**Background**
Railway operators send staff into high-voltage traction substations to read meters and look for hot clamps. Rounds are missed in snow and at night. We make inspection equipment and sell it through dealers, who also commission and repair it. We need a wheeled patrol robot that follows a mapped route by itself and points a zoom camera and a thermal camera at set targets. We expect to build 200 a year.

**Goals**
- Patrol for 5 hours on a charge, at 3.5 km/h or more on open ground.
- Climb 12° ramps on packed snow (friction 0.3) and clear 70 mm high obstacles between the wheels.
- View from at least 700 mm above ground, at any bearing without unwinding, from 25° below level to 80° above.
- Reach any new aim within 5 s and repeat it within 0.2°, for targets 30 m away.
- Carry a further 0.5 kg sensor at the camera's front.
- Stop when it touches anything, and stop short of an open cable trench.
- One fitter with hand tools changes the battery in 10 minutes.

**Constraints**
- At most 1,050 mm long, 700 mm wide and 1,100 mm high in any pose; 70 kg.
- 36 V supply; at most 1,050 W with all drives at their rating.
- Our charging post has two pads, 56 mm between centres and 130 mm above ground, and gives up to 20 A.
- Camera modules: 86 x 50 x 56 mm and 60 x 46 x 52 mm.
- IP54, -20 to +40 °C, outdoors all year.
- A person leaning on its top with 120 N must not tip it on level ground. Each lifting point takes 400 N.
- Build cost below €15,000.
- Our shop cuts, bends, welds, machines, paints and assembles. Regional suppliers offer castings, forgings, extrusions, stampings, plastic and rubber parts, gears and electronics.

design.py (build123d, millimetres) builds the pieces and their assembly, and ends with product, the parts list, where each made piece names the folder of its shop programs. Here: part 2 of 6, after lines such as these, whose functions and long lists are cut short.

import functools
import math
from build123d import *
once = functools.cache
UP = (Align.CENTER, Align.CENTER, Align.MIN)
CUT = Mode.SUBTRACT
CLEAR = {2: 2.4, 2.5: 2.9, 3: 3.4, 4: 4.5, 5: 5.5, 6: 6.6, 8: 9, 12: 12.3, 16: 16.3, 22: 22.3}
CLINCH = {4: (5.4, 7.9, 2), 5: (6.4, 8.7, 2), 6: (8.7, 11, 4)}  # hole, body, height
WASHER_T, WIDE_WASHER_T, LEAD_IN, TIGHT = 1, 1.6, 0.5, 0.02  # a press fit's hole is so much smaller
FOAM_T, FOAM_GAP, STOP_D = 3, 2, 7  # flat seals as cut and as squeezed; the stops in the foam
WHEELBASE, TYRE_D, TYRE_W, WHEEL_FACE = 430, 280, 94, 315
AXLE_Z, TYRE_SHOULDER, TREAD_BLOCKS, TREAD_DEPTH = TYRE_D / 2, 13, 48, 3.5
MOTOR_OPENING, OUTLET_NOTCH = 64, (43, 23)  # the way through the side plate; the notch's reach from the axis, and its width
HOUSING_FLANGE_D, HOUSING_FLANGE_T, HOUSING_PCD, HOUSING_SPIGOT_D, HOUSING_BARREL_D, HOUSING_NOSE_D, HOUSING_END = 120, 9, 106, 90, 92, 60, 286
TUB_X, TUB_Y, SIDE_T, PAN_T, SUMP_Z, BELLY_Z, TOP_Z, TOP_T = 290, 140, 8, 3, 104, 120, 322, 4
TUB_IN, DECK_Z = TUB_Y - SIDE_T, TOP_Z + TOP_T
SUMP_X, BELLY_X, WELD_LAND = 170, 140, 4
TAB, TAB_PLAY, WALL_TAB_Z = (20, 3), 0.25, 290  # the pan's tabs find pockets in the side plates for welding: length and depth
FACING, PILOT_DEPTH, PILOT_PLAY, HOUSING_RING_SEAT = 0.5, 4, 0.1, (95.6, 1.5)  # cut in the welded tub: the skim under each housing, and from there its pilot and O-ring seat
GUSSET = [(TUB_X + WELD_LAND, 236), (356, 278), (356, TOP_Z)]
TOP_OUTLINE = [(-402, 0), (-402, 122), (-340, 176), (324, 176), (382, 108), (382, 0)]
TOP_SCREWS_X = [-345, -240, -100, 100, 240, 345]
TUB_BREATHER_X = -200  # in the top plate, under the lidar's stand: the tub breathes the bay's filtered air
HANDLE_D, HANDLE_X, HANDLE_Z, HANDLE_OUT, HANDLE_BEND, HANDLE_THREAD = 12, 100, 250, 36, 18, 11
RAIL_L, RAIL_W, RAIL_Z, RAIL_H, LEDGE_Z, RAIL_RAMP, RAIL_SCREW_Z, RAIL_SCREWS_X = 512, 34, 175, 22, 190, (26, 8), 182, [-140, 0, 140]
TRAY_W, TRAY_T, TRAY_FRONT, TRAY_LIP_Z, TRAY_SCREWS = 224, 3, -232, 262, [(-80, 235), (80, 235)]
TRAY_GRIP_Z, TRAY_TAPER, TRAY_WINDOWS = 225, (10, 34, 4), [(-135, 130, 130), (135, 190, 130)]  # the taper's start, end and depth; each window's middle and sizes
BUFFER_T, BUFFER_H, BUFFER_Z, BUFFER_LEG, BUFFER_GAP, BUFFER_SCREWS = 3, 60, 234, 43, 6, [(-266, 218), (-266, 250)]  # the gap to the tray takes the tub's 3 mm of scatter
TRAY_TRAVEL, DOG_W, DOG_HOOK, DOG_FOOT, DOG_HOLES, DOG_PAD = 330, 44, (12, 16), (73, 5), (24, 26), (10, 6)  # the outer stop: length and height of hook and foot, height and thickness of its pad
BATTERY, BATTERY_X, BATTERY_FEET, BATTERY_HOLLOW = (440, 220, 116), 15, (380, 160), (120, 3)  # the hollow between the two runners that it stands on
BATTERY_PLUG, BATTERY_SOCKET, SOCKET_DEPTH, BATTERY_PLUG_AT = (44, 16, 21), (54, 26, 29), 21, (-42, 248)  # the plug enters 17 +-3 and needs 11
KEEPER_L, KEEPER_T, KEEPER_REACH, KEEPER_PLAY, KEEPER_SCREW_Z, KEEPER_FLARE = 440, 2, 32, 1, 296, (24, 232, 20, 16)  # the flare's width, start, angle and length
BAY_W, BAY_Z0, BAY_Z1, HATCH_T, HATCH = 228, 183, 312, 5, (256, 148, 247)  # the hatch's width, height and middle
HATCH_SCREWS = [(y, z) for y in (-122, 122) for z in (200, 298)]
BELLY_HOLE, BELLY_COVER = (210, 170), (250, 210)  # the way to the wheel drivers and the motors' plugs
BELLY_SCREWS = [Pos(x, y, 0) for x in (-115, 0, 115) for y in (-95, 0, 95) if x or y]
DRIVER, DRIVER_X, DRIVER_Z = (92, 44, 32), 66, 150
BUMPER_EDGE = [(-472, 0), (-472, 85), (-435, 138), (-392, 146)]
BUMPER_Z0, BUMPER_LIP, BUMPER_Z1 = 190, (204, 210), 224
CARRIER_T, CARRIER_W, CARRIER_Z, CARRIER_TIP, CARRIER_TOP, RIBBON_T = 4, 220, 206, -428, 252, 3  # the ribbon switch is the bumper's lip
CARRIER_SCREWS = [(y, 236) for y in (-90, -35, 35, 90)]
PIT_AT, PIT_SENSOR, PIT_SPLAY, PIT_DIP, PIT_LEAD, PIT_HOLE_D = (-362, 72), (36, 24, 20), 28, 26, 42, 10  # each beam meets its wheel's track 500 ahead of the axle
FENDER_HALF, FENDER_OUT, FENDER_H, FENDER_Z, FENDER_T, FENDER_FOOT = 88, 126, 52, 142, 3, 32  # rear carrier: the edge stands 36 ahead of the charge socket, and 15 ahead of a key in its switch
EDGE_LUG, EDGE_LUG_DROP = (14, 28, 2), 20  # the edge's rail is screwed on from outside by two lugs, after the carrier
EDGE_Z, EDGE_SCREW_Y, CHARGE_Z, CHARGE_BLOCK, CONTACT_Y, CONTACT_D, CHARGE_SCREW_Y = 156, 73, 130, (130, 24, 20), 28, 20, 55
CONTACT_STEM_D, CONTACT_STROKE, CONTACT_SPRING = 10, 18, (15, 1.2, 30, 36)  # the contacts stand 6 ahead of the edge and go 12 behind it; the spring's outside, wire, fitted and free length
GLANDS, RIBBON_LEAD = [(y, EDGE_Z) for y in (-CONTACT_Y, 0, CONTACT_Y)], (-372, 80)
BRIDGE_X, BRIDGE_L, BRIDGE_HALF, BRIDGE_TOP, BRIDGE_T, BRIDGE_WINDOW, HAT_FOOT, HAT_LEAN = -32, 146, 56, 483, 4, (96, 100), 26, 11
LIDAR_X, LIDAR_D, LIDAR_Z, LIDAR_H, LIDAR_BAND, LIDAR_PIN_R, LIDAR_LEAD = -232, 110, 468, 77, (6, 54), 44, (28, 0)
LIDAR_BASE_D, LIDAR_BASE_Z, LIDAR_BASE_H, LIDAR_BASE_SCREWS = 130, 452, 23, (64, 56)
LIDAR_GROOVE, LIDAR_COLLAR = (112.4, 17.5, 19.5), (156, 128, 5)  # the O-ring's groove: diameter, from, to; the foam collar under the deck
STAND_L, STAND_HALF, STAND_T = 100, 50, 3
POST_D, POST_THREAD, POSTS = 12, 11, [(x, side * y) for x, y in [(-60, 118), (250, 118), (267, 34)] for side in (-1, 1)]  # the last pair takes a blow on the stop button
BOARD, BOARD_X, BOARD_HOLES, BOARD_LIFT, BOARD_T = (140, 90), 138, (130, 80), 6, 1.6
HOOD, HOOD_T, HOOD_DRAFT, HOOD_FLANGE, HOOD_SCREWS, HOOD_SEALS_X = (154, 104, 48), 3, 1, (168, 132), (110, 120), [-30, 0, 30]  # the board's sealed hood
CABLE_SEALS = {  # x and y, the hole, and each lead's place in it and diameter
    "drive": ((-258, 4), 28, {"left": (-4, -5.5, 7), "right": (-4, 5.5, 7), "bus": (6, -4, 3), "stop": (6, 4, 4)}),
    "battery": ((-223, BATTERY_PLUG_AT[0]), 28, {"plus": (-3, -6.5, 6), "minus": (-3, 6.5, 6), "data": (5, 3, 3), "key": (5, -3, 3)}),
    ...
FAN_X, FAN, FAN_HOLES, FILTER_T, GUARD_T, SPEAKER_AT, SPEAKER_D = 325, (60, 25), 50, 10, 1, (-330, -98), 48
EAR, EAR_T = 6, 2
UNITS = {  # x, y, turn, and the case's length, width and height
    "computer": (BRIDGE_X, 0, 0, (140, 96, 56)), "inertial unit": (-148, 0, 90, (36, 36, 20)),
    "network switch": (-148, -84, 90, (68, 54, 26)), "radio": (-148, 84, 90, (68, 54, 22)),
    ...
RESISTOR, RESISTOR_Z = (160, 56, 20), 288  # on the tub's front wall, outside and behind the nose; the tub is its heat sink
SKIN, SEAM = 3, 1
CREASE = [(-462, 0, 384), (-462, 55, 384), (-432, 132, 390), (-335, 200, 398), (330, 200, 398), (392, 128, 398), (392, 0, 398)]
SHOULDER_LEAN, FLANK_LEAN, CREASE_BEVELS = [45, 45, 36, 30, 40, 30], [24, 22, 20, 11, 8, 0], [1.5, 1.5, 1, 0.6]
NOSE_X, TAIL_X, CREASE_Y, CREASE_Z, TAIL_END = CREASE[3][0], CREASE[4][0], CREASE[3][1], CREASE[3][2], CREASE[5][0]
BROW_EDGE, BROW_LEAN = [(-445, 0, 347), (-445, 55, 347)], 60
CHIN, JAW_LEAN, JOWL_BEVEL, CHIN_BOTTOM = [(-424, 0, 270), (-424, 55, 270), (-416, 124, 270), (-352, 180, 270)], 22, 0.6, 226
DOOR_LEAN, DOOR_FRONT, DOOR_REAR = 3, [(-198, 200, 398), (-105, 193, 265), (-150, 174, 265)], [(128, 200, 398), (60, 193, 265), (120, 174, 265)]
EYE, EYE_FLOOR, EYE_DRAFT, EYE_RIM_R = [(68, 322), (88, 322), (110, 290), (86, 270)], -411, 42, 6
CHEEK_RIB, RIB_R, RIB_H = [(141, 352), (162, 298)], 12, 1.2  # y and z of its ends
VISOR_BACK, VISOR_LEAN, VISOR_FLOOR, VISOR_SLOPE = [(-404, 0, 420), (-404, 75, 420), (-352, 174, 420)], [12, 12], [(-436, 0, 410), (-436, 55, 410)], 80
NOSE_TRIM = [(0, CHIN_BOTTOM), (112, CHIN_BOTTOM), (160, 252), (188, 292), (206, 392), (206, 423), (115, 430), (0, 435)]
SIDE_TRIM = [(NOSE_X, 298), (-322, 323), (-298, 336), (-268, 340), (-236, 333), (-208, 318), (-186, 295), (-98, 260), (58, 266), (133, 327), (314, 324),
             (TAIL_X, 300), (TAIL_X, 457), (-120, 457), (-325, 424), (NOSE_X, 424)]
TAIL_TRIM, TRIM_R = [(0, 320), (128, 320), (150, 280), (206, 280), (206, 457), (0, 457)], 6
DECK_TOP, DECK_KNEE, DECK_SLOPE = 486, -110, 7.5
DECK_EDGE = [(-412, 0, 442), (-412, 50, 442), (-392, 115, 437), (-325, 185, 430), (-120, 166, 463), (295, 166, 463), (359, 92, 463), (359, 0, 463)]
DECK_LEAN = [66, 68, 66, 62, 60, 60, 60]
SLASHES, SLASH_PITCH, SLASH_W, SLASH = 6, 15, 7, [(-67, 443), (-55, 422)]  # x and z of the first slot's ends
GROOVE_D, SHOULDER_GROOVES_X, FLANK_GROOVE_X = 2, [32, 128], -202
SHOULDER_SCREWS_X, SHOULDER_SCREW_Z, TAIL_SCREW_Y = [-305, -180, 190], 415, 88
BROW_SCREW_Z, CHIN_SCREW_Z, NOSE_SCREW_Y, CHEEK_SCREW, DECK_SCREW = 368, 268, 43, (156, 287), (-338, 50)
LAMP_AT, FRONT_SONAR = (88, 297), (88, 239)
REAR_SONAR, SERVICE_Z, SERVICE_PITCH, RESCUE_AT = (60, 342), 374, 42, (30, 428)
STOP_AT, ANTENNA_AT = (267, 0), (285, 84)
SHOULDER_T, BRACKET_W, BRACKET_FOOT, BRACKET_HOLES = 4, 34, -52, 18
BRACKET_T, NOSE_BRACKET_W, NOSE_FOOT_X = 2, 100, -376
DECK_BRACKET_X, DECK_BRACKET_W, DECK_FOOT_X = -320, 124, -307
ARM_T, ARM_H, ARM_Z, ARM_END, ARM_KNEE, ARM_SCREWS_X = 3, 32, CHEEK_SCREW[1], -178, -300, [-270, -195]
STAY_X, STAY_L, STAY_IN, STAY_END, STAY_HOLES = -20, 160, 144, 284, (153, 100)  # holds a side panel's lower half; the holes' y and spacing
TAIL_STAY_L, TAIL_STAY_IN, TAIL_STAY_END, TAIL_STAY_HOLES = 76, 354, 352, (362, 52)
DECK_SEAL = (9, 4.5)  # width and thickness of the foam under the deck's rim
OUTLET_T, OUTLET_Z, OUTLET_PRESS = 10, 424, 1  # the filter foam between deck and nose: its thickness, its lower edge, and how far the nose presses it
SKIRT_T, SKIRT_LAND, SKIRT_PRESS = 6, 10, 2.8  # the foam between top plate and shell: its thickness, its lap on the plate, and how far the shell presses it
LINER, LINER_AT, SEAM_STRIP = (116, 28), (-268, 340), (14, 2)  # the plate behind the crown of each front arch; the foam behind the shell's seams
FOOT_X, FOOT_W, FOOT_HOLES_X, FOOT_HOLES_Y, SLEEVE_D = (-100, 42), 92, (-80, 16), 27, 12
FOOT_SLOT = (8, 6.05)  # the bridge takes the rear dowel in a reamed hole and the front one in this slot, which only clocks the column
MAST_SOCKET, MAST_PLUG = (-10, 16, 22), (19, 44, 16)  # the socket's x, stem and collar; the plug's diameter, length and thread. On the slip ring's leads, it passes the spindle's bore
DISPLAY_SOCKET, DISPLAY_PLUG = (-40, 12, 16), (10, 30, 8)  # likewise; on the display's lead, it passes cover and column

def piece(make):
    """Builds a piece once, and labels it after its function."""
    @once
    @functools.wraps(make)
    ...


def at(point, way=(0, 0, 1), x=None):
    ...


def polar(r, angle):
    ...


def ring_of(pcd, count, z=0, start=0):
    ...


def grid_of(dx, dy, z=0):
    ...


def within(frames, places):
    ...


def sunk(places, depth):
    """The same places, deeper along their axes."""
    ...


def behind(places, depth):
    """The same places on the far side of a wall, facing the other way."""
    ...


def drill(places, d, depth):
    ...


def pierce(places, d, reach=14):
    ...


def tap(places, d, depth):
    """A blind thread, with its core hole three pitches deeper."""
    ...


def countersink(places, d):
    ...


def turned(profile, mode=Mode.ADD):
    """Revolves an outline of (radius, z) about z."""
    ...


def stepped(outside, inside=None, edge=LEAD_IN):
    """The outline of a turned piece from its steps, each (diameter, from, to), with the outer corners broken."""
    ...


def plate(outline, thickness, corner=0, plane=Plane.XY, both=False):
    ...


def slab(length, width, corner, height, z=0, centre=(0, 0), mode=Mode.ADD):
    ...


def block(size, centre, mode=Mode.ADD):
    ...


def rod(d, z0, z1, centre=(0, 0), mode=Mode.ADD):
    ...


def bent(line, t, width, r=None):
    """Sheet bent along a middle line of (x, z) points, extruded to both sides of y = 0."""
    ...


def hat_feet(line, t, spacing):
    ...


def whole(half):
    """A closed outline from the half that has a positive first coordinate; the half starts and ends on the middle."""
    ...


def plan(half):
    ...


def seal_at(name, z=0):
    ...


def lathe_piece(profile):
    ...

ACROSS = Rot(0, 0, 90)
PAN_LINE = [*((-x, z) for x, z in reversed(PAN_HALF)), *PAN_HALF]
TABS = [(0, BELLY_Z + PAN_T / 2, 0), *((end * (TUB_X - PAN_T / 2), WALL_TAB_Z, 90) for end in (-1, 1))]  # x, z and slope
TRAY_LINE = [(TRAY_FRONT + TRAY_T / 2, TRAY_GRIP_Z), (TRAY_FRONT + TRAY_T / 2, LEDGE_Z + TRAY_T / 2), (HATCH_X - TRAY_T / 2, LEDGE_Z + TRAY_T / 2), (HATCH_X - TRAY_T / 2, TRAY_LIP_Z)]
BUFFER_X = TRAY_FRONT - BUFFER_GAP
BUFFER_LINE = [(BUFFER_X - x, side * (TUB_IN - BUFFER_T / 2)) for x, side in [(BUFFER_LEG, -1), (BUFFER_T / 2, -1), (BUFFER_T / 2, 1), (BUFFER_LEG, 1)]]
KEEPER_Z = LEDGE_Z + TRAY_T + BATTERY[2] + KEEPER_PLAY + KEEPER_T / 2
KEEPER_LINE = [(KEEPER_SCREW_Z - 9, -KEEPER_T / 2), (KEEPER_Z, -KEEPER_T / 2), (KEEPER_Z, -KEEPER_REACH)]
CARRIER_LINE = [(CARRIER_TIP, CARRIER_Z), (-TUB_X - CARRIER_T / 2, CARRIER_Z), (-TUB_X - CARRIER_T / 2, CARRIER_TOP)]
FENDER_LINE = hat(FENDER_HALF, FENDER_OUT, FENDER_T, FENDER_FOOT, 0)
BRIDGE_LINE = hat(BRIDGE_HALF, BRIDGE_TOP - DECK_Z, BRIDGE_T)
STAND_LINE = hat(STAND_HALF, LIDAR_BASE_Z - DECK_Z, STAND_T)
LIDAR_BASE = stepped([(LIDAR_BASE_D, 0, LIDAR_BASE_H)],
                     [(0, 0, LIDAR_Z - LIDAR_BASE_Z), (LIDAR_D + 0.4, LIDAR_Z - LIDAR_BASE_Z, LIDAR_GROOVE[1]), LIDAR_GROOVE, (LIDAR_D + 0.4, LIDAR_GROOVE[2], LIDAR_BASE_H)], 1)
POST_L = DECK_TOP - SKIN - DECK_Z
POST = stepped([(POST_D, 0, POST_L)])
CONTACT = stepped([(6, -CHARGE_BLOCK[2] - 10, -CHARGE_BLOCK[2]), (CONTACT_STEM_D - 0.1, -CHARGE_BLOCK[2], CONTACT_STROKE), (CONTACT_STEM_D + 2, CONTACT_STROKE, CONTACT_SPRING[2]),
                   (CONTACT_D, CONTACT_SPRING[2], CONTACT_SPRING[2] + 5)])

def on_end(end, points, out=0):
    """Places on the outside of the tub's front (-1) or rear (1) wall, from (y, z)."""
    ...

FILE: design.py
FENDER, BELLY = on_end(1, [(0, FENDER_Z)])[0], at((0, 0, BELLY_Z), (0, 0, -1), (1, 0, 0))
HATCH_SEAT = on_end(1, [(0, HATCH[2])])[0]
HATCH_HOLES, TRAY_HOLES = ([Pos(y, z - HATCH[2], 0) for y, z in points] for points in (HATCH_SCREWS, TRAY_SCREWS))
BRIDGE, STAND = Pos(BRIDGE_X, 0, DECK_Z) * ACROSS, Pos(LIDAR_X, 0, DECK_Z) * ACROSS
FENDER_FEET = hat_feet(FENDER_LINE, FENDER_T, 28)
BRIDGE_FEET, STAND_FEET = hat_feet(BRIDGE_LINE, BRIDGE_T, BRIDGE_L - 36), hat_feet(STAND_LINE, STAND_T, STAND_L - 30)
HAT_NUTS = sunk(within(BRIDGE, BRIDGE_FEET), BRIDGE_T) + sunk(within(STAND, STAND_FEET), STAND_T)
KEEPER_SCREWS = behind([Pos(KEEPER_SCREW_Z, y, 0) for y in RAIL_SCREWS_X], KEEPER_T)
EDGE_SEAT, EDGE_SCREWS = Pos(0, EDGE_Z - FENDER_Z, FENDER_OUT), [Pos(y, -EDGE_LUG_DROP, EDGE_LUG[2]) for y in (-EDGE_SCREW_Y, EDGE_SCREW_Y)]
CHARGE = Pos(0, CHARGE_Z - FENDER_Z, FENDER_OUT - FENDER_T)  # the block lies behind the carrier's face
CHARGE_SCREWS = [Pos(y, 0, 0) for y in (-CHARGE_SCREW_Y, CHARGE_SCREW_Y)]
CONTACTS = [Pos(y, 0, 0) for y in (-CONTACT_Y, CONTACT_Y)]
HANDLE_SCREWS = behind([Pos(x, HANDLE_Z, 0) for x in (-HANDLE_X, HANDLE_X)], 0)
TOP_SCREWS = [Pos(x, side * (TUB_Y - SIDE_T / 2), DECK_Z) for x in TOP_SCREWS_X for side in (-1, 1)]
TUB_BREATHER = Pos(TUB_BREATHER_X, 0, DECK_Z)
BATTERY_SCREWS = behind(within(Pos(BATTERY_X, 0, 0), grid_of(*BATTERY_FEET, LEDGE_Z)), 0)
BUFFER = Pos(0, 0, BUFFER_Z) * Rot(90, 0, 0)  # its y points up
BUFFER_FEET = [at((x, side * (TUB_IN - BUFFER_T), z), (0, -side, 0)) for side in (-1, 1) for x, z in BUFFER_SCREWS]
SOCKET_SEAT = at((BUFFER_X, *BATTERY_PLUG_AT), (1, 0, 0), (0, 1, 0))
DOG = at((TUB_X - PAN_T - TRAY_TRAVEL - DOG_PAD[1], 0, LEDGE_Z), (0, 0, -1), (1, 0, 0))  # under the tray, at the hook's face
DOG_PAD_SEAT = at((0, 0, DOG_HOOK[1] - DOG_PAD[0] / 2), (1, 0, 0), (0, 1, 0))
DOG_SCREWS = within(Pos(DOG_FOOT[0] - 10 - DOG_HOLES[0] / 2, 0, 0), grid_of(*DOG_HOLES, DOG_FOOT[1]))
DOG_NUTS = behind(within(DOG, DOG_SCREWS), DOG_FOOT[1] + TRAY_T)
FOOT_SCREWS = [Pos(x, side * FOOT_HOLES_Y, BRIDGE_TOP) for x in FOOT_HOLES_X for side in (-1, 1)]
FOOT_PINS = [Pos(x, 0, BRIDGE_TOP) for x in FOOT_HOLES_X]
SOCKETS = [(Pos(x, 0, BRIDGE_TOP), stem, collar) for x, stem, collar in (MAST_SOCKET, DISPLAY_SOCKET)]
MAST, DISPLAY_PORT = (place for place, *_ in SOCKETS)
HOOD_SEAT, HOOD_HOLES = Pos(BOARD_X, 0, DECK_Z), grid_of(*HOOD_SCREWS)
HOOD_SEALS = [Pos(x, 0, HOOD[2] - HOOD_T) for x in HOOD_SEALS_X]
GLAND_PLACES = on_end(1, GLANDS)
RESISTOR_SEAT = on_end(-1, [(0, RESISTOR_Z)])[0]
LIDAR = Pos(LIDAR_X, 0, LIDAR_BASE_Z)
LIDAR_PINS = [Pos(0, y, LIDAR_Z - LIDAR_BASE_Z) for y in (-LIDAR_PIN_R, LIDAR_PIN_R)]
PITS = [Pos(PIT_AT[0], side * PIT_AT[1], CARRIER_Z - CARRIER_T / 2) * Rot(0, 0, -90 - side * PIT_SPLAY) * Rot(180, 0, 0) for side in (-1, 1)]  # y points ahead, z down
PIT_HOLES = within(PITS, [Pos(0, -PIT_LEAD, 0)])
DRIVERS = [Pos(x, DRIVER_Z, 0) * Rot(180, 0, 0) for x in (-DRIVER_X, DRIVER_X)]
FAN_SCREWS = [Pos(k * FAN_HOLES / 2, k * FAN_HOLES / 2, FAN[1]) for k in (-1, 1)]


def ears(length):
    return [Pos(k * (length / 2 + EAR), 0, EAR_T) for k in (-1, 1)]


def unit_place(name):
    x, y, turn, _ = UNITS[name]
    return Pos(x, y, DECK_Z) * Rot(0, 0, turn)


UNIT_SCREWS = [*(p for name, unit in UNITS.items() for p in within(unit_place(name), ears(unit[3][0]))), *within(Pos(*SPEAKER_AT, DECK_Z), ears(SPEAKER_D))]
RESISTOR_SCREWS = within(RESISTOR_SEAT, ears(RESISTOR[0]))


def side_plate(side):
    low = [(BELLY_X, BELLY_Z - WELD_LAND), (SUMP_X, SUMP_Z - WELD_LAND), (TUB_X + WELD_LAND, SUMP_Z - WELD_LAND), *GUSSET]
    axles = [Pos(x * WHEELBASE / 2, AXLE_Z, SIDE_T) for x in (-1, 1)]
    with BuildPart() as part:
        with BuildSketch() as outline:
            Polygon(*low, *((-x, z) for x, z in reversed(low)), align=None)
            with Locations(*[(p.position.X, AXLE_Z) for p in axles]):
                Circle(HOUSING_FLANGE_D / 2 + 1)
            fillet([v for v in outline.vertices() if abs(v.X) > TUB_X or v.Y < BELLY_Z], 5)
            with Locations(*[(p.position.X, AXLE_Z) for p in axles]):
                RectangleRounded(MOTOR_OPENING, MOTOR_OPENING, 8, mode=CUT)
            with Locations(*[(end * (WHEELBASE - OUTLET_NOTCH[0]) / 2, AXLE_Z) for end in (-1, 1)]):
                RectangleRounded(*OUTLET_NOTCH, 3, mode=CUT)
        extrude(amount=SIDE_T)
        with BuildSketch():
            for x, z, slope in TABS:  # the belly's tab sets the height, so the walls' pockets are longer
                with Locations((x, z)):
                    SlotCenterToCenter(TAB[0] + (2 if slope else -1), PAN_T + TAB_PLAY, rotation=slope)
        extrude(amount=TAB[1] + 0.5, mode=CUT)
        drill(axles, HOUSING_FLANGE_D + 4, FACING)
        drill(sunk(axles, FACING), HOUSING_SPIGOT_D, PILOT_DEPTH)
        drill(sunk(axles, FACING), *HOUSING_RING_SEAT)
        drill(within(axles, ring_of(HOUSING_PCD, 6)), 6, SIDE_T)
        drill(HANDLE_SCREWS, CLEAR[6], SIDE_T)
        drill([Pos(x, z, SIDE_T) for x in RAIL_SCREWS_X for z in (RAIL_SCREW_Z, KEEPER_SCREW_Z)] + [Pos(-side * x, ARM_Z, SIDE_T) for x in ARM_SCREWS_X], 5, SIDE_T)
        drill([Pos(-side * x, z, SIDE_T) for x, z in BUFFER_SCREWS], 5, SIDE_T)
        drill(sunk(within(DRIVERS, ears(DRIVER[0])), EAR_T), 4, SIDE_T)
        tap([at((x, TOP_Z, SIDE_T / 2), (0, 1, 0)) for x in TOP_SCREWS_X], 4, 10)
    return part.part


@piece
def make_left_side_plate():
    return side_plate(-1)


@piece
def make_right_side_plate():
    return side_plate(1)


@piece
def make_belly_pan():
    with BuildPart() as pan:
        bent(PAN_LINE, PAN_T, 2 * TUB_IN)
        for x, z, slope in TABS:
            block((TAB[0], 2 * (TUB_IN + TAB[1]), PAN_T), Pos(x, 0, z) * Rot(0, slope, 0))
        with BuildSketch(on_end(1, [(0, (BAY_Z0 + BAY_Z1) / 2)])[0]):
            RectangleRounded(BAY_W, BAY_Z1 - BAY_Z0, 3)
        extrude(amount=-PAN_T, mode=CUT)
        slab(*BELLY_HOLE, 8, PAN_T, BELLY_Z, mode=CUT)
        pierce(on_end(1, HATCH_SCREWS) + within(BELLY, BELLY_SCREWS) + sunk(RESISTOR_SCREWS, EAR_T), CLINCH[4][0])
        pierce(within(FENDER, FENDER_FEET), CLINCH[5][0])
        pierce(on_end(-1, CARRIER_SCREWS), CLINCH[6][0])
        pierce(GLAND_PLACES, CLEAR[12])
    return pan.part


@piece
def make_top_plate():
    with BuildPart() as top:
        plate(plan(TOP_OUTLINE), TOP_T, 8, Plane.XY.offset(TOP_Z))
        pierce(TOP_SCREWS, CLEAR[4])
        pierce([Pos(x, y, DECK_Z) for x, y in POSTS], CLEAR[5])
        for name in ("drive", "battery", "dock", "nose"):
            pierce([seal_at(name, DECK_Z)], CABLE_SEALS[name][1])
        pierce([TUB_BREATHER], CLEAR[12])
        with BuildSketch(Pos(FAN_X, 0, TOP_Z)):  # the fan's inlet
            for y in range(-20, 21, 10):
                with Locations((0, y)):
                    SlotOverall(2 * math.sqrt((FAN[0] / 2 - 2) ** 2 - y ** 2) // 2 * 2, 6)
        extrude(amount=TOP_T, mode=CUT)
        pierce([Pos(*SPEAKER_AT, DECK_Z)], SPEAKER_D - 12)
        pierce(within(Pos(BOARD_X, 0, DECK_Z), grid_of(*BOARD_HOLES)), 4.2)
        pierce([*UNIT_SCREWS, *SHOULDER_FEET, *NOSE_FEET, *DECK_FEET, *STAY_FEET, *within(HOOD_SEAT, HOOD_HOLES), *within(Pos(FAN_X, 0, DECK_Z - FAN[1]), FAN_SCREWS)], 4, 20)
        pierce(HAT_NUTS, CLINCH[5][0])
    return top.part


@piece
def make_handle():
    with BuildPart() as handle:
        with BuildLine(Plane.XZ):
            FilletPolyline((-HANDLE_X, 0), (-HANDLE_X, HANDLE_OUT), (HANDLE_X, HANDLE_OUT), (HANDLE_X, 0), radius=HANDLE_BEND)
        with BuildSketch(Pos(-HANDLE_X, 0, 0)):
            Circle(HANDLE_D / 2)
        sweep()
        tap(behind([Pos(x, 0, 0) for x in (-HANDLE_X, HANDLE_X)], 0), 6, HANDLE_THREAD)
    return handle.part


RAIL_GUIDE = TUB_IN - TRAY_W / 2 - 1
RAIL_SCREWS = [Pos(x, RAIL_SCREW_Z, 0) * Rot(180, 0, 0) * Pos(0, 0, 22) for x in RAIL_SCREWS_X]


@piece
def make_rail():
    run, rise = RAIL_RAMP
    ledge = [(RAIL_L / 2, RAIL_Z), (RAIL_L / 2, LEDGE_Z - rise), (RAIL_L / 2 - run, LEDGE_Z)]  # the ramp starts under the sill's height
    with BuildPart() as rail:
        plate([*ledge, *((-x, z) for x, z in reversed(ledge))], RAIL_W, plane=Plane.XY.offset(-RAIL_W))
        block((RAIL_L, RAIL_H, RAIL_GUIDE), (0, RAIL_Z + RAIL_H / 2, -RAIL_GUIDE / 2))
        drill(RAIL_SCREWS, CLEAR[5], RAIL_W)
        drill(sunk(RAIL_SCREWS, -RAIL_W), 9.5, RAIL_W)
    return rail.part


@piece
def make_battery_tray():
    start, end, depth = TRAY_TAPER
    with BuildPart() as tray:
        bent(TRAY_LINE, TRAY_T, TRAY_W)
        with BuildSketch():  # the nose is narrower, and finds the guides
            Polygon(*((TRAY_FRONT + x, TRAY_W / 2 - y) for x, y in [(0, 0), (0, depth), (start, depth), (end, 0)]), align=None)
            mirror(about=Plane.XZ)
        extrude(amount=TRAY_GRIP_Z, dir=(0, 0, 1), mode=CUT)
        for x, length, width in TRAY_WINDOWS:
            slab(length, width, 10, TRAY_T, LEDGE_Z, (x, 0), CUT)
        pierce(BATTERY_SCREWS, CLEAR[6])
        pierce(DOG_NUTS, CLINCH[5][0])
        pierce(on_end(1, TRAY_SCREWS), CLINCH[4][0])
        with BuildSketch(on_end(1, [(0, TRAY_SCREWS[0][1])])[0]):
            SlotOverall(100, 26)  # hand hold
        extrude(amount=5, both=True, mode=CUT)
    return tray.part


@piece
def make_tray_buffer():
    """Carries the battery's socket. With the hatch shut the tray stands clear of it."""
    with BuildPart() as buffer:
        bent(BUFFER_LINE, BUFFER_T, BUFFER_H)
        pierce(within(BUFFER.inverse(), BUFFER_FEET), CLEAR[5])
        pierce(within(BUFFER.inverse() * SOCKET_SEAT, ears(BATTERY_SOCKET[0])), 4)
    return buffer.part


@piece
def make_tray_stop():
    """The hook reaches 9 below the sill, and its heel bears on the tray. With the tray drawn out its screws lie outside, and are undone to take the pack away."""
    (hook, deep), (foot, t) = DOG_HOOK, DOG_FOOT
    with BuildPart() as dog:
        plate([(-hook, 0), (foot, 0), (foot, t), (0, t), (0, deep), (-hook, deep)], DOG_W / 2, plane=Plane.XZ, both=True)
        drill(DOG_SCREWS, CLEAR[5], t)
        countersink(DOG_SCREWS, 5)
    return dog.part


@piece
def make_stop_pad():
    """Takes the 0.7 J of a drawer pulled at 0.3 m/s in 1.5 mm, with 950 N."""
    with BuildPart() as part:
        slab(DOG_W, DOG_PAD[0], 1, DOG_PAD[1])
    return part.part


@piece
def make_battery_keeper():
    width, start, angle, length = KEEPER_FLARE
    run, rise = polar(length, angle)
    with BuildPart() as lip:
        bent([(-start - run, rise), (-start, 0), (start, 0), (start + run, rise)], KEEPER_T, width)
    with BuildPart() as keeper:
        bent(KEEPER_LINE, KEEPER_T, KEEPER_L)
        add(at((KEEPER_Z, 0, width / 2 - KEEPER_REACH), (1, 0, 0), (0, 1, 0)) * lip.part)
        pierce(KEEPER_SCREWS, CLEAR[5])
    return keeper.part


@piece
def make_hatch():
    with BuildPart() as hatch:
        slab(*HATCH[:2], 4, HATCH_T)
        pierce(HATCH_HOLES + TRAY_HOLES, CLEAR[4])
    return hatch.part


@piece
def make_hatch_gasket():
    with BuildPart() as gasket:
        slab(*HATCH[:2], 4, FOAM_T)
        slab(BAY_W, BAY_Z1 - BAY_Z0, 3, FOAM_T, centre=(0, (BAY_Z0 + BAY_Z1) / 2 - HATCH[2]), mode=CUT)
        pierce(HATCH_HOLES, STOP_D)
    return gasket.part


@piece
def make_belly_cover():
    with BuildPart() as cover:
        slab(*BELLY_COVER, 8, PAN_T)
        pierce(BELLY_SCREWS, CLEAR[4])
    return cover.part


@piece
def make_belly_gasket():
    with BuildPart() as gasket:
        slab(*BELLY_COVER, 8, FOAM_T)
        slab(*BELLY_HOLE, 8, FOAM_T, mode=CUT)
        pierce(BELLY_SCREWS, STOP_D)
    return gasket.part


@piece
def make_bumper_carrier():
    with BuildPart() as carrier:
        bent(CARRIER_LINE, CARRIER_T, CARRIER_W)
        pierce(on_end(-1, CARRIER_SCREWS), CLEAR[6])
        pierce(PIT_HOLES, PIT_HOLE_D)
        slab(2 * (RIBBON_LEAD[0] - CARRIER_TIP), 6, 2.5, 2 * CARRIER_T, CARRIER_Z - CARRIER_T, (CARRIER_TIP, RIBBON_LEAD[1]), CUT)
        pierce(within(PITS, ears(PIT_SENSOR[0])), 4)
    return carrier.part


def bumper_body(lip=RIBBON_T):
    """The bumper's outside, with its front lip set back by so much."""
    low, high = ([(x, y, z) for x, y in BUMPER_EDGE] for z in BUMPER_LIP)
    *front, flank = facets(low, [0] * 3)
    return faceted([*both([*(p.offset(-lip) for p in front), flank, *facets(high, [66, 62, 50]), *facets(low, [-60, -58, -50])]),
                    Plane.XY.offset(BUMPER_Z1), flipped(Plane.XY.offset(BUMPER_Z0)), Plane.YZ.offset(BUMPER_EDGE[-1][0])])


@piece
def make_bumper():
    with BuildPart() as bumper:
        add(bumper_body())
        block((100, CARRIER_W + 0.2, CARRIER_T + 0.2), (CARRIER_TIP + 50, 0, CARRIER_Z), CUT)
        pierce([at((CARRIER_TIP, RIBBON_LEAD[1], sum(BUMPER_LIP) / 2), (1, 0, 0))], 5, 100)  # for the ribbon's lead
    return bumper.part


@piece
def make_rear_carrier():
    with BuildPart() as carrier:
        bent(FENDER_LINE, FENDER_T, FENDER_H)
        pierce(FENDER_FEET, CLEAR[5])
        pierce(within(EDGE_SEAT, EDGE_SCREWS), CLINCH[4][0])
        pierce([EDGE_SEAT], 8)  # for the edge's lead
        pierce(within(CHARGE, CHARGE_SCREWS), CLEAR[4])
        pierce(within(CHARGE, CONTACTS), CONTACT_D + 1)
    return carrier.part


@piece
def make_charge_block():
    with BuildPart() as part:
        slab(*CHARGE_BLOCK[:2], 4, -CHARGE_BLOCK[2])
        drill(CONTACTS, CONTACT_STEM_D, CHARGE_BLOCK[2])
        tap(CHARGE_SCREWS, 4, 11)
    return part.part


@piece
def make_charge_contact():
    return lathe_piece(CONTACT)


@piece
def make_contact_spring():
    outside, wire, fitted, _ = CONTACT_SPRING
    return lathe_piece(stepped([(outside, 0, fitted)], [(outside - 2 * wire, 0, fitted)], 0))


@piece
def make_bridge():
    to_bridge = BRIDGE.inverse()
    with BuildPart() as bridge:
        bent(BRIDGE_LINE, BRIDGE_T, BRIDGE_L)
        pierce(BRIDGE_FEET, CLEAR[5])
        pierce(within(to_bridge, FOOT_SCREWS), CLINCH[6][0])
        pierce([to_bridge * FOOT_PINS[1]], 6 + TIGHT)
        with BuildSketch(to_bridge * FOOT_PINS[0]):
            SlotOverall(*FOOT_SLOT)
        extrude(amount=-BRIDGE_T, mode=CUT)
        for place, stem, _ in SOCKETS:
            pierce([to_bridge * place], CLEAR[stem])
        for foot, top in (BRIDGE_LINE[1:3], BRIDGE_LINE[4:2:-1]):  # a window in each leg, to reach the computer's plugs
            middle, way = (Vector(foot) + Vector(top)) / 2, Vector(top) - Vector(foot)
            with BuildSketch(Plane((middle.X, 0, middle.Y), x_dir=(0, 1, 0), z_dir=(way.Y, 0, -way.X))):
                RectangleRounded(*BRIDGE_WINDOW, 12)
            extrude(amount=BRIDGE_T, both=True, mode=CUT)
    return bridge.part


@piece
def make_lidar_stand():
    top = STAND.inverse() * LIDAR
    with BuildPart() as stand:
        bent(STAND_LINE, STAND_T, STAND_L)
        pierce(STAND_FEET, CLEAR[5])
        pierce(within(top, grid_of(*LIDAR_BASE_SCREWS)), CLEAR[5])
        pierce([top, top * Pos(*LIDAR_LEAD, 0)], 14)
    return stand.part


@piece
def make_lidar_base():
    with BuildPart() as base:
        turned(LIDAR_BASE)
        tap(behind(grid_of(*LIDAR_BASE_SCREWS), 0), 5, 9)
        pierce([Pos(0, 0, 0)], CLEAR[6], 2 * LIDAR_BASE_H)
        drill(LIDAR_PINS, 4 - TIGHT, LIDAR_BASE_H)
        pierce([Pos(*LIDAR_LEAD, 0)], 19, 2 * LIDAR_BASE_H)
    return base.part


@piece
def make_deck_post():
    with BuildPart() as post:
        turned(POST)
        tap([Pos(0, 0, POST_L), Rot(180, 0, 0)], 5, POST_THREAD)
    return post.part


@piece
def make_controller_board():
    with BuildPart() as board:
        slab(*BOARD, 3, BOARD_T)
        pierce(grid_of(*BOARD_HOLES), 3.2)
    return board.part


def hood_skin(inset=0):
    """The hood without its flange; with an inset, the room inside."""
    length, width, height = HOOD
    with BuildPart() as skin:
        with BuildSketch():
            RectangleRounded(length - 2 * inset, width - 2 * inset, 8 - inset)
        extrude(amount=height - inset, taper=HOOD_DRAFT)
        fillet(skin.edges().group_by(Axis.Z)[-1], 5 - inset)
    return skin.part


@piece
def make_board_hood():
    with BuildPart() as hood:
        slab(*HOOD_FLANGE, 8, HOOD_T)
        add(hood_skin())
        fillet(hood.faces().filter_by(Axis.Z).sort_by(Axis.Z)[1].inner_wires()[0].edges(), 1)
        add(hood_skin(HOOD_T), mode=CUT)
        pierce(HOOD_HOLES, CLEAR[4])
        pierce(HOOD_SEALS, CABLE_SEALS["board"][1])
    return hood.part


@piece
def make_hood_gasket():
    with BuildPart() as gasket:
        slab(*HOOD_FLANGE, 8, FOAM_T)
        slab(HOOD[0] - 2 * HOOD_T, HOOD[1] - 2 * HOOD_T, 5, FOAM_T, mode=CUT)
        pierce(HOOD_HOLES, STOP_D)
    return gasket.part


def cased(size, fins=0, sockets=2):
    """A bought unit: its case, two mounting ears, cooling fins and a plain block for the sockets at one or both ends on top."""
    length, width, height = size
    with BuildPart() as case:
        slab(length + 4 * EAR, min(width, 22), 3, EAR_T)
        slab(length, width, 2, height - 6)
        pierce(ears(length), CLEAR[4])
        if fins:
            with Locations((0, 0, height - 6)), GridLocations(0, (width - 6) / fins, 1, fins):
                Box(length - 36, 2, 5, align=UP)
        for end in (-1, 1)[:sockets]:
            block((10, min(width - 6, 40), 6), (end * (length / 2 - 8), 0, height - 3))
    return case.part


def unit(name, fins=0):
    return cased(UNITS[name][3], fins)


@piece
def make_computer():
    return unit("computer", 12)

@piece
def make_inertial_unit():
    return cased(UNITS["inertial unit"][3], sockets=1)


@piece
def make_network_switch():
    return unit("network switch")


@piece
def make_radio():
    return unit("radio", 5)


@piece
def make_converter_24():
    return unit("converter 24", 8)


@piece
def make_converter_12():
    return unit("converter 12", 8)


@piece
def make_safety_relay():
    return unit("safety relay")


@piece
def make_contactor():
    return unit("contactor")


@piece
def make_fuse():
    return unit("fuse")


@piece
def make_fuse_block():
    return unit("fuse block")


@piece
def make_charge_diode():
    return unit("dock diode")


@piece
def make_precharge_unit():
    return unit("precharge unit")


@piece
def make_distributor():
    return unit("distributor")


@piece
def make_inlet_fuse_box():
    return unit("inlet fuses")


@piece
def make_head_fuse_box():
    return unit("head fuses")


@piece
def make_main_relay():
    return unit("main relay")


@piece
def make_brake_chopper():
    return unit("chopper")


@piece
def make_brake_resistor():
    return cased(RESISTOR, 7, sockets=1)


@piece
def make_wheel_driver():
    return cased(DRIVER, 6)


@piece
def make_pit_sensor():
    length, width, height = PIT_SENSOR
    with BuildPart() as sensor:
        slab(length + 4 * EAR, 14, 3, EAR_T)
        plate([(-width / 2, 0), (width / 2, 0), (width / 2 - height * math.tan(math.radians(PIT_DIP)), height), (-width / 2, height)], length / 2, plane=Plane.YZ, both=True)
        pierce(ears(length), CLEAR[4])
    return sensor.part


@piece
def make_loudspeaker():
    with BuildPart() as speaker:
        slab(SPEAKER_D + 4 * EAR, 14, 3, EAR_T)
        turned([(0, 0), (SPEAKER_D / 2, 0), (SPEAKER_D / 2, 5), (14, 14), (14, 24), (0, 24)])
        pierce(ears(SPEAKER_D), CLEAR[4])
    return speaker.part


@piece
def make_fan():
    with BuildPart() as fan:
        slab(FAN[0], FAN[0], 4, FAN[1])
        rod(FAN[0] - 4, 0, FAN[1], mode=CUT)
        rod(26, 2, FAN[1])
        with Locations((0, 0, FAN[1] - 1)), PolarLocations(20, 4):
            Box(18, 3, 2)
        with Locations((0, 0, 12)), PolarLocations(19, 7):
            Box(15, 1.2, 16, rotation=(40, 0, 0))
        drill(grid_of(FAN_HOLES, FAN_HOLES, FAN[1]), CLEAR[4], FAN[1])
    return fan.part


@piece
def make_fan_filter():
    with BuildPart() as frame:
        slab(FAN[0], FAN[0], 4, FILTER_T)
        rod(FAN[0] - 4, 6, FILTER_T, mode=CUT)
        drill(grid_of(FAN_HOLES, FAN_HOLES, FILTER_T), CLEAR[4], FILTER_T)
    return frame.part


@piece
def make_fan_guard():
    with BuildPart() as guard:
        with BuildSketch():
            for r in range(FAN[0] // 2, 5, -6):
                Circle(r - 1)
                Circle(r - 2.6, mode=CUT)
            for angle in (45, -45):
                SlotCenterToCenter(FAN_HOLES * math.sqrt(2), 3, rotation=angle)
            with GridLocations(FAN_HOLES, FAN_HOLES, 2, 2):
                Circle(4.5)
                Circle(CLEAR[4] / 2, mode=CUT)
        extrude(amount=GUARD_T)
    return guard.part


@piece
def make_battery():
    length, width, height = BATTERY
    with BuildPart() as battery:
        slab(length, width, 8, height)
        with BuildSketch(at((-length / 2, BATTERY_PLUG_AT[0], BATTERY_PLUG_AT[1] - LEDGE_Z - TRAY_T), (-1, 0, 0), (0, 1, 0))):
            RectangleRounded(*BATTERY_PLUG[:2], 3)
        extrude(amount=BATTERY_PLUG[2])
        chamfer(battery.edges().group_by(Axis.X)[0], 2)
        block((length, BATTERY_HOLLOW[0], 2 * BATTERY_HOLLOW[1]), (0, 0, 0), CUT)
        drill(behind(grid_of(*BATTERY_FEET), 0), 6, 12)
    return battery.part


@piece
def make_battery_socket():
    length, width, height = BATTERY_SOCKET
    with BuildPart() as part:
        slab(length + 4 * EAR, 14, 3, EAR_T)
        slab(length, width, 3, height)
        slab(BATTERY_PLUG[0], BATTERY_PLUG[1], 3, -SOCKET_DEPTH, height, mode=CUT)
        chamfer(part.faces().sort_by(Axis.Z)[-1].inner_wires()[0].edges(), 1.5)
        pierce(ears(length), CLEAR[4])
    return part.part


@piece
def make_ribbon_switch():
    with BuildPart() as ribbon:
        plate(plan(BUMPER_EDGE), BUMPER_LIP[1] - BUMPER_LIP[0], plane=Plane.XY.offset(BUMPER_LIP[0]))
        add(bumper_body(), mode=CUT)
    return ribbon.part


@piece
def make_contact_edge():
    with BuildPart() as edge:
        with BuildSketch(Plane.YZ) as section:
            Polygon((-12, 0), (12, 0), (11, 26), (-11, 26), align=None)
            fillet(section.vertices().group_by(Axis.Y)[-1], 9)
        extrude(amount=FENDER_HALF + 40, both=True)
        for y in (-EDGE_SCREW_Y, EDGE_SCREW_Y):
            slab(*EDGE_LUG[:2], 3, EDGE_LUG[2], centre=(y, -EDGE_LUG[1] / 2))
        drill(EDGE_SCREWS, CLEAR[4], EDGE_LUG[2])
    return edge.part


@piece
def make_lidar():
    low, high = LIDAR_BAND
    with BuildPart() as lidar:
        turned(stepped([(LIDAR_D, 0, low), (LIDAR_D - 8, low, high), (LIDAR_D, high, LIDAR_H)], edge=1))
        fillet(lidar.edges().group_by(Axis.Z)[-1], 1)
        drill([Rot(180, 0, 0)], 6, 12)
        drill(behind([Pos(p.position.X, p.position.Y, 0) for p in LIDAR_PINS], 0), 4.05, 6)
    return lidar.part


@piece
def make_lidar_window():
    return lathe_piece(stepped([(LIDAR_D - 2, *LIDAR_BAND)], [(LIDAR_D - 8, *LIDAR_BAND)], 0))


def panel_part(d, depth, head, crown=1):
    """A bought part with a threaded body that goes through a panel; head: its steps above the panel."""
    with BuildPart() as part:
        turned(stepped([(d, -depth, 0), *head], edge=0))
        fillet(part.edges().group_by(Axis.Z)[-1], crown)
    return part.part


PANEL_PARTS = {"Sonar": (12, 20), "Head lamp": (12, 18), "Antenna": (12, 14), "Fill lamp": (12, 12), "Sensor socket": (12, 14), "Microphone": (12, 10), "Breather": (6, 6), "Tub breather": (12, 10),
               "Stop button": (22, 44), "Main switch": (22, 36), "Charge socket": (22, 26), "Voltmeter": (22, 30), "Reset button": (22, 30), "Release switch": (22, 36)}  # thread, depth


@piece
def make_sonar():
    return panel_part(*PANEL_PARTS["Sonar"], [(16, 0, 2)])


@piece
def make_head_lamp():
    return panel_part(*PANEL_PARTS["Head lamp"], [(16, 0, 8)], 5)


@piece
def make_antenna():
    return panel_part(*PANEL_PARTS["Antenna"], [(40, 0, 18)], 9)


@piece
def make_stop_button():
    return panel_part(*PANEL_PARTS["Stop button"], [(28, 0, 8), (16, 8, 15), (28, 15, 27)], 4)


@piece
def make_main_switch():
    return panel_part(*PANEL_PARTS["Main switch"], [(29, 0, 4), (18, 4, 12)])


@piece
def make_charge_socket():
    return panel_part(*PANEL_PARTS["Charge socket"], [(28, 0, 3), (24, 3, 13)])


@piece
def make_voltmeter():
    return panel_part(*PANEL_PARTS["Voltmeter"], [(29, 0, 6)], 2)


@piece
def make_reset_button():
    return panel_part(*PANEL_PARTS["Reset button"], [(29, 0, 4), (20, 4, 7)])


@piece
def make_release_switch():
    return panel_part(*PANEL_PARTS["Release switch"], [(29, 0, 4), (18, 4, 10)])


# ================================================================ shell
def facet(a, b, lean):
    """The plane through the edge a-b of the right half. It leans inward above the edge (lean > 0) or below it (lean < 0)."""
    a, b = Vector(a), Vector(b)
    out = Vector(a.Y - b.Y, b.X - a.X, 0).normalized()
    normal = (b - a).cross(Vector(0, 0, math.copysign(1, lean)) - out * math.tan(math.radians(abs(lean))))
    return Plane(a, x_dir=b - a, z_dir=normal if normal.dot(out) > 0 else -normal)


def facet_through(a, b, c):
    normal = (Vector(b) - Vector(a)).cross(Vector(c) - Vector(a))
    return Plane(a, z_dir=normal if normal.Y > 0 else -normal)


def eased(a, b, depth):
    """The plane that takes so much off the edge between two others."""
    edge = a.intersect(b)
    return Plane(edge.position, z_dir=a.z_dir + b.z_dir).offset(-depth)


def flipped(plane):
    return Plane(plane.origin, z_dir=-plane.z_dir)


def left(plane):
    o, n = plane.origin, plane.z_dir
    return Plane((o.X, -o.Y, o.Z), z_dir=(n.X, -n.Y, n.Z))


def both(planes):
    return [*planes, *(left(p) for p in planes if abs(p.z_dir.Y) > 1e-6)]


def facets(points, leans):
    return [facet(a, b, lean) for a, b, lean in zip(points, points[1:], leans)]


def faceted(planes, inset=0):
    """A block trimmed to what lies behind all the planes."""
    with BuildPart() as part:
        block((1100, 600, 400), (0, 0, 350))
        for plane in planes:
            split(bisect_by=plane.offset(-inset), keep=Keep.BOTTOM)
    return part.part


def on_facet(plane, x=None, y=None, z=None):
    """The place on a facet that has two given coordinates, with its axis pointing out."""
    n, point = plane.z_dir, [x, y, z]
    free = point.index(None)
    point[free] = (n.dot(plane.origin) - n.dot(Vector(*(c or 0 for c in point)))) / [*n][free]
    return at(point, n, Vector(0, 0, 1).cross(n))


def pair(place):
    """A place on the right half, and its like on the left."""
    other = left(Plane(place))
    return [at(other.origin, other.z_dir, Vector(0, 0, 1).cross(other.z_dir)), place]


SHOULDER = facets(CREASE, SHOULDER_LEAN)
FLANK = facets(CREASE, [-lean for lean in FLANK_LEAN])
CHEEK = facets(CHIN, [0, 0, 0])
DOOR = facet(*CREASE[3:5], -DOOR_LEAN)
DECK_FRONT = Plane((DECK_KNEE, 0, DECK_TOP)).rotated((0, -DECK_SLOPE, 0))

BROW_SCREWS = pair(on_facet(FLANK[0], y=NOSE_SCREW_Y, z=BROW_SCREW_Z))
CHIN_SCREWS = pair(on_facet(CHEEK[0], y=NOSE_SCREW_Y, z=CHIN_SCREW_Z))
CHEEK_SCREWS = pair(on_facet(CHEEK[2], y=CHEEK_SCREW[0], z=CHEEK_SCREW[1]))
SIDE_SCREWS = list(zip(*(pair(on_facet(SHOULDER[3], x=x, z=SHOULDER_SCREW_Z)) for x in SHOULDER_SCREWS_X)))
TAIL_SCREWS = pair(on_facet(SHOULDER[5], y=TAIL_SCREW_Y, z=SHOULDER_SCREW_Z))
SHELL_SCREWS = [*BROW_SCREWS, *CHIN_SCREWS, *CHEEK_SCREWS, *SIDE_SCREWS[0], *SIDE_SCREWS[1], *TAIL_SCREWS]
DECK_SCREWS = pair(on_facet(DECK_FRONT, x=DECK_SCREW[0], y=DECK_SCREW[1]))
POST_SCREWS = [Pos(x, y, DECK_TOP) for x, y in POSTS]
HEAD_LAMPS = pair(at((EYE_FLOOR, *LAMP_AT), (-1, 0, 0)))
FRONT_SONARS = pair(on_facet(CHEEK[1], y=FRONT_SONAR[0], z=FRONT_SONAR[1]))
REAR_SONARS = pair(at((TAIL_END, *REAR_SONAR), (1, 0, 0)))
SERVICE = [at((TAIL_END, k * SERVICE_PITCH, SERVICE_Z), (1, 0, 0)) for k in (1, 0, -1)]
RESCUE = pair(on_facet(SHOULDER[5], y=RESCUE_AT[0], z=RESCUE_AT[1]))  # reset button and brake release
ANTENNAS, STOP = [Pos(ANTENNA_AT[0], k * ANTENNA_AT[1], DECK_TOP) for k in (-1, 1)], Pos(*STOP_AT, DECK_TOP)
STATUS_LAMPS = pair(on_facet(SHOULDER[3], x=(SLASH[0][0] + SLASH[1][0] + (SLASHES - 1) * SLASH_PITCH) / 2, z=(SLASH[0][1] + SLASH[1][1]) / 2))
LINERS = behind(pair(on_facet(FLANK[3], x=LINER_AT[0], z=LINER_AT[1])), SKIN)
NOSE_SEAM, TAIL_SEAM = (NOSE_X, 420), (TAIL_X, 452)  # x, and the height at which the strip ends under the deck's seal


@once
def body_skin(inset=0):
    """The black body as one solid; with an inset, the room inside it."""
    eye = [Vector(EYE_FLOOR, *p) for p in EYE]
    eye_walls = [Plane(a, z_dir=(b - a).cross(Vector(-1, 0, 0)).normalized() + Vector(math.tan(math.radians(EYE_DRAFT)), 0, 0)) for a, b in zip(eye, eye[1:] + eye[:1])]
    eye_walls.append(Plane.YZ.offset(EYE_FLOOR))
    bevels = [p.offset(-depth) for p, depth in zip(facets(CREASE, [10] * 4), CREASE_BEVELS)]
    jowl = facet((NOSE_X - 60, CREASE_Y - 2, CREASE_Z), CREASE[3], -FLANK_LEAN[3])  # draft
    door = [DOOR, facet_through(*DOOR_FRONT), facet_through(*DOOR_REAR)]
    with BuildPart() as skin:
        add(faceted(both([*SHOULDER, *CHEEK, *facets(CHIN[2:], [-JAW_LEAN]), jowl, eased(CHEEK[2], jowl, JOWL_BEVEL), *FLANK[3:], *bevels]), inset))
        add(faceted(both([*SHOULDER, *CHEEK, *door, *FLANK[4:], *bevels]), inset))
        add(faceted(eye_walls, -inset), mode=CUT)
        add(faceted([left(p) for p in eye_walls], -inset), mode=CUT)
        on_eye = [e for e in skin.edges() if any(abs(p.to_local_coords(e.center()).Z - inset) < 0.01 for p in both(eye_walls[:-1]))]
        fillet([e for e in on_eye if any(abs(p.to_local_coords(e.center()).Z + inset) < 0.01 for p in both(CHEEK[1:2])) and e.length > 30 and abs(e.center().Y) > EYE[1][0]], EYE_RIM_R - inset)
        add(faceted(both([*SHOULDER, *FLANK, *bevels, facet(*BROW_EDGE, -BROW_LEAN)]), inset))
        for back in both(facets(VISOR_BACK, VISOR_LEAN)):
            add(faceted([flipped(back), flipped(facet(*VISOR_FLOOR, VISOR_SLOPE))], -inset), mode=CUT)
    return skin.part


@once
def nose_skin(inset=0):
    """The body with a raised rib on each cheek."""
    ends = [pair(on_facet(CHEEK[2], y=y, z=z) * Pos(0, 0, RIB_H - RIB_R)) for y, z in CHEEK_RIB]
    with BuildPart() as skin:
        add(body_skin(inset))
        for a, b in zip(*ends):
            with BuildSketch(Plane((a.position + b.position) / 2, x_dir=b.position - a.position, z_dir=Plane(a).z_dir)):
                SlotCenterToCenter((b.position - a.position).length, 2 * (RIB_R - inset))
                split(bisect_by=Plane.XZ)
            revolve(axis=Axis(a.position, b.position - a.position))
    return skin.part


@once
def deck_skin(inset=0):
    return faceted([Plane.XY.offset(DECK_TOP), DECK_FRONT, *both(facets(DECK_EDGE, DECK_LEAN))], inset)


def trimmed(skin, plane, outline, reach):
    """The wall of a skin inside an outline, as the router leaves it."""
    with BuildSketch(plane) as trim:
        Polygon(*outline, align=None)
        fillet(trim.vertices(), TRIM_R)
    extrude(trim.sketch, abs(reach), dir=plane.z_dir * math.copysign(1, reach))
    add(skin(), mode=Mode.INTERSECT)
    add(skin(SKIN), mode=CUT)


def slashes():
    return [[(x + k * SLASH_PITCH, z) for x, z in SLASH] for k in range(SLASHES)]


def grooves(side):
    """The two ends of each panel line on one side."""
    lines = [[on_facet(SHOULDER[3], x=x, z=z) for z in (CREASE_Z - 2, DECK_EDGE[4][2])] for x in SHOULDER_GROOVES_X]
    lines.append([on_facet(FLANK[3], x=FLANK_GROOVE_X, z=z) for z in (305, CREASE_Z + 2)])
    return [[pair(end)[side > 0].position for end in line] for line in lines]


@piece
def make_nose():
    with BuildPart() as nose:
        trimmed(nose_skin, Plane.YZ.offset(NOSE_X - SEAM), whole(NOSE_TRIM), -150)
        pierce(BROW_SCREWS + CHIN_SCREWS + CHEEK_SCREWS, CLEAR[5])
        pierce(HEAD_LAMPS + FRONT_SONARS, CLEAR[12], 8)
    return nose.part


@piece
def make_tail():
    with BuildPart() as tail:
        trimmed(body_skin, Plane.YZ.offset(TAIL_X + SEAM), whole(TAIL_TRIM), 80)
        pierce(TAIL_SCREWS, CLEAR[5])
        pierce(REAR_SONARS, CLEAR[12])
        pierce(SERVICE + RESCUE, CLEAR[22], 8)
    return tail.part


@piece
def make_left_panel():
    with BuildPart() as panel:
        trimmed(body_skin, Plane.XZ.offset(100), SIDE_TRIM, 120)
        with BuildSketch(Plane.XZ):
            for a, b in slashes():
                SlotCenterPoint((Vector(a) + Vector(b)) / 2, a, SLASH_W)
        extrude(amount=CREASE_Y, mode=CUT)
        for a, b in grooves(-1):
            drill([at(a, a - b)], GROOVE_D, (a - b).length)
        pierce(SIDE_SCREWS[0], CLEAR[5])
    return panel.part


@piece
def make_right_panel():
    with BuildPart() as panel:
        add(mirror(make_left_panel(), Plane.XZ, mode=Mode.PRIVATE))
    return panel.part


@piece
def make_deck():
    with BuildPart() as deck:
        trimmed(deck_skin, Plane.XY.offset(CREASE_Z), plan(DECK_EDGE), 100)
        rod(LIDAR_BASE_D + 2, CREASE_Z, DECK_TOP, (LIDAR_X, 0), CUT)
        for place, _, collar in SOCKETS:
            pierce([place], collar + 2)
        pierce(FOOT_SCREWS, SLEEVE_D + 1)
        pierce(FOOT_PINS, 8)
        pierce(POST_SCREWS + DECK_SCREWS, CLEAR[5])
        pierce(ANTENNAS, CLEAR[12])
        pierce([STOP], CLEAR[22])
    return deck.part


def behind_visor(depth):
    return faceted(both(facets(VISOR_BACK, VISOR_LEAN)), SKIN - OUTLET_PRESS + depth)


@piece
def make_outlet_filter():
    """Hangs from the deck, and the nose's upper lip closes on it. The bay's air leaves through it."""
    with BuildPart() as strip:
        with BuildSketch(Plane.XY.offset(OUTLET_Z)) as rim:
            Polygon(*plan(DECK_EDGE), align=None)
            offset(amount=-1, kind=Kind.INTERSECTION)
        extrude(rim.sketch, 100, dir=(0, 0, 1))
        add(deck_skin(SKIN), mode=Mode.INTERSECT)
        add(behind_visor(0), mode=Mode.INTERSECT)
        add(behind_visor(OUTLET_T), mode=CUT)
    return strip.part


@piece
def make_deck_seal():
    """Side panels and tail press into it. Its ends butt on the outlet filter."""
    width, t = DECK_SEAL
    with BuildPart() as strip:
        with BuildSketch(Plane.XY.offset(CREASE_Z)) as rim:
            Polygon(*plan(DECK_EDGE), align=None)
            offset(amount=-1, kind=Kind.INTERSECTION, mode=Mode.INTERSECT)
            offset(amount=-width, kind=Kind.INTERSECTION, mode=CUT)
        extrude(rim.sketch, 100, dir=(0, 0, 1))
        add(behind_visor(OUTLET_T), mode=Mode.INTERSECT)
        add(deck_skin(SKIN), mode=Mode.INTERSECT)
        add(deck_skin(SKIN + t), mode=CUT)
    return strip.part


@piece
def make_bay_skirt():
    """One half. It starts beside the chin bracket, which shuts the floor at the nose, and runs round to the middle of the tail."""
    room, *higher = (Pos(0, 0, -z) * section(body_skin(SKIN), Plane.XY.offset(z), mode=Mode.PRIVATE) for z in (DECK_Z, DECK_Z + SKIRT_T / 2, DECK_Z + SKIRT_T))
    liner_y = on_facet(FLANK[3].offset(-SKIN - BRACKET_T), x=0, z=DECK_Z).position.Y
    with BuildPart() as skirt:
        with BuildSketch() as floor:
            Polygon(*plan(TOP_OUTLINE), align=None)
            offset(amount=-SKIRT_LAND, kind=Kind.INTERSECTION)
        with BuildSketch() as outline:
            add(room)
            for level in higher:
                add(level, mode=Mode.INTERSECT)
            offset(amount=SKIRT_PRESS)
            add(floor.sketch, mode=CUT)
            split(bisect_by=Plane.XZ, keep=Keep.BOTTOM)
        extrude(outline.sketch, SKIRT_T / 2, both=True)
        block((100, NOSE_BRACKET_W, SKIRT_T), (NOSE_FOOT_X, 0, 0), CUT)
        block((LINER[0], 20, SKIRT_T), (LINER_AT[0], liner_y + SKIRT_PRESS - 1 + 10, 0), CUT)
        block((20, TAIL_STAY_L, SKIRT_T), (TAIL_STAY_LINE[-1][0] + SKIRT_PRESS - 2 + 10, 0, 0), CUT)
        for x in SHOULDER_SCREWS_X:
            block((BRACKET_W + 2, 8, SKIRT_T), (x, TOP_OUTLINE[2][1] - SKIRT_LAND, 0), CUT)
        pierce([Pos(TOP_SCREWS_X[-1], TUB_Y - SIDE_T / 2, 0)], 10)
    return skirt.part


@piece
def make_arch_liner():
    with BuildPart() as liner:
        slab(*LINER, 2, BRACKET_T)
    return liner.part


def seam_strip(x, top, side):
    """Stuck half on the nose or the tail; the side panel closes on its other half."""
    width, t = SEAM_STRIP
    with BuildPart() as strip:
        with Locations((x, side * CREASE_Y, DECK_Z + SKIRT_T)):
            Box(width, CREASE_Y, top - DECK_Z - SKIRT_T, align=UP)
        add(body_skin(SKIN), mode=Mode.INTERSECT)
        add(Pos(0, -side * t, 0) * body_skin(SKIN), mode=CUT)
    return strip.part


@piece
def make_left_nose_strip():
    return seam_strip(*NOSE_SEAM, -1)


@piece
def make_right_nose_strip():
    return seam_strip(*NOSE_SEAM, 1)


@piece
def make_left_tail_strip():
    return seam_strip(*TAIL_SEAM, -1)


@piece
def make_right_tail_strip():
    return seam_strip(*TAIL_SEAM, 1)


@piece
def make_lidar_collar():
    outside, inside, t = LIDAR_COLLAR
    return lathe_piece(stepped([(outside, 0, t)], [(inside, 0, t)], 0))


@piece
def make_status_lamp():
    with BuildPart() as lamp:
        slab(SLASHES * SLASH_PITCH + 16, 40, 4, 6)
    return lamp.part


# ---------------------------------------------------------------- brackets that carry the shell
def flange(screw, t, before, after):
    """Two points (x, z) of the middle line of a flange that lies under a screw of the shell, in the order of rising."""
    middle, up = (screw * Pos(0, 0, -SKIN - t / 2)).position, Plane(screw).y_dir
    return [(p.X, p.Z) for p in (middle - up * before, middle + up * after)]


SHOULDER_BRACKETS = [*(Pos(x, side * CREASE_Y, 0) * Rot(0, 0, side * 90) for x in SHOULDER_SCREWS_X for side in (-1, 1)),
                     *(Pos(TAIL_END, side * TAIL_SCREW_Y, 0) for side in (-1, 1))]
BRACKET_SCREW = SHOULDER_BRACKETS[-1].inverse() * TAIL_SCREWS[1]
BRACKET_FEET = [Pos(BRACKET_FOOT, y * BRACKET_HOLES / 2, DECK_Z + SHOULDER_T) for y in (-1, 1)]
SHOULDER_FEET = within(SHOULDER_BRACKETS, BRACKET_FEET)
NOSE_FEET = [Pos(NOSE_FOOT_X, y, DECK_Z + BRACKET_T) for y in (-30, 30)]
DECK_FEET = [Pos(DECK_FOOT_X, y, DECK_Z + BRACKET_T) for y in (-40, 40)]
FOOT_Z = DECK_Z + BRACKET_T / 2
SHOULDER_LINE = [*((BRACKET_FOOT + x, DECK_Z + SHOULDER_T / 2) for x in (-9, 18)), *flange(BRACKET_SCREW, SHOULDER_T, 15, 9)]
CHIN_LINE = [*flange(CHIN_SCREWS[1], BRACKET_T, 10, FOOT_Z - CHIN_SCREW_Z), (NOSE_FOOT_X + 10, FOOT_Z)]
BROW_LINE = [(NOSE_FOOT_X + 10, FOOT_Z + BRACKET_T), (NOSE_FOOT_X - 22, FOOT_Z + BRACKET_T), *flange(BROW_SCREWS[1], BRACKET_T, 13, 9)]
DECK_LINE = [(DECK_FOOT_X + 10, FOOT_Z), (DECK_BRACKET_X, FOOT_Z),
             *((x, on_facet(DECK_FRONT.offset(-SKIN - BRACKET_T / 2), x=x, y=0).position.Z) for x in (DECK_BRACKET_X, DECK_SCREW[0] - 11))]
ARMS = [Pos(0, 0, ARM_Z) * Rot(side * -90, 0, 0) for side in (-1, 1)]  # the arm's z points outward
ARM_SCREW = ARMS[1].inverse() * CHEEK_SCREWS[1] * Pos(0, 0, -SKIN - ARM_T / 2)
ARM_LINE = [(ARM_END, TUB_Y + ARM_T / 2), (ARM_KNEE, TUB_Y + ARM_T / 2), *((p.X, p.Z) for p in ((ARM_SCREW * Pos(s, 0, 0)).position for s in (-19, 10)))]
ARM_SCREWS = [Pos(x, 0, TUB_Y + ARM_T) for x in ARM_SCREWS_X]
STAYS, STAY_Z = [Pos(STAY_X, 0, 0) * Rot(0, 0, side * 90) for side in (-1, 1)], TOP_Z - BRACKET_T / 2  # a stay's x points outward
STAY_LINE = [(STAY_IN, STAY_Z), *((on_facet(DOOR.offset(-SKIN - BRACKET_T / 2), x=STAY_X, z=z).position.Y, z) for z in (STAY_Z, STAY_END))]
TAIL_STAY_LINE = [(TAIL_STAY_IN, STAY_Z), *((TAIL_END - SKIN - BRACKET_T / 2, z) for z in (STAY_Z, TAIL_STAY_END))]
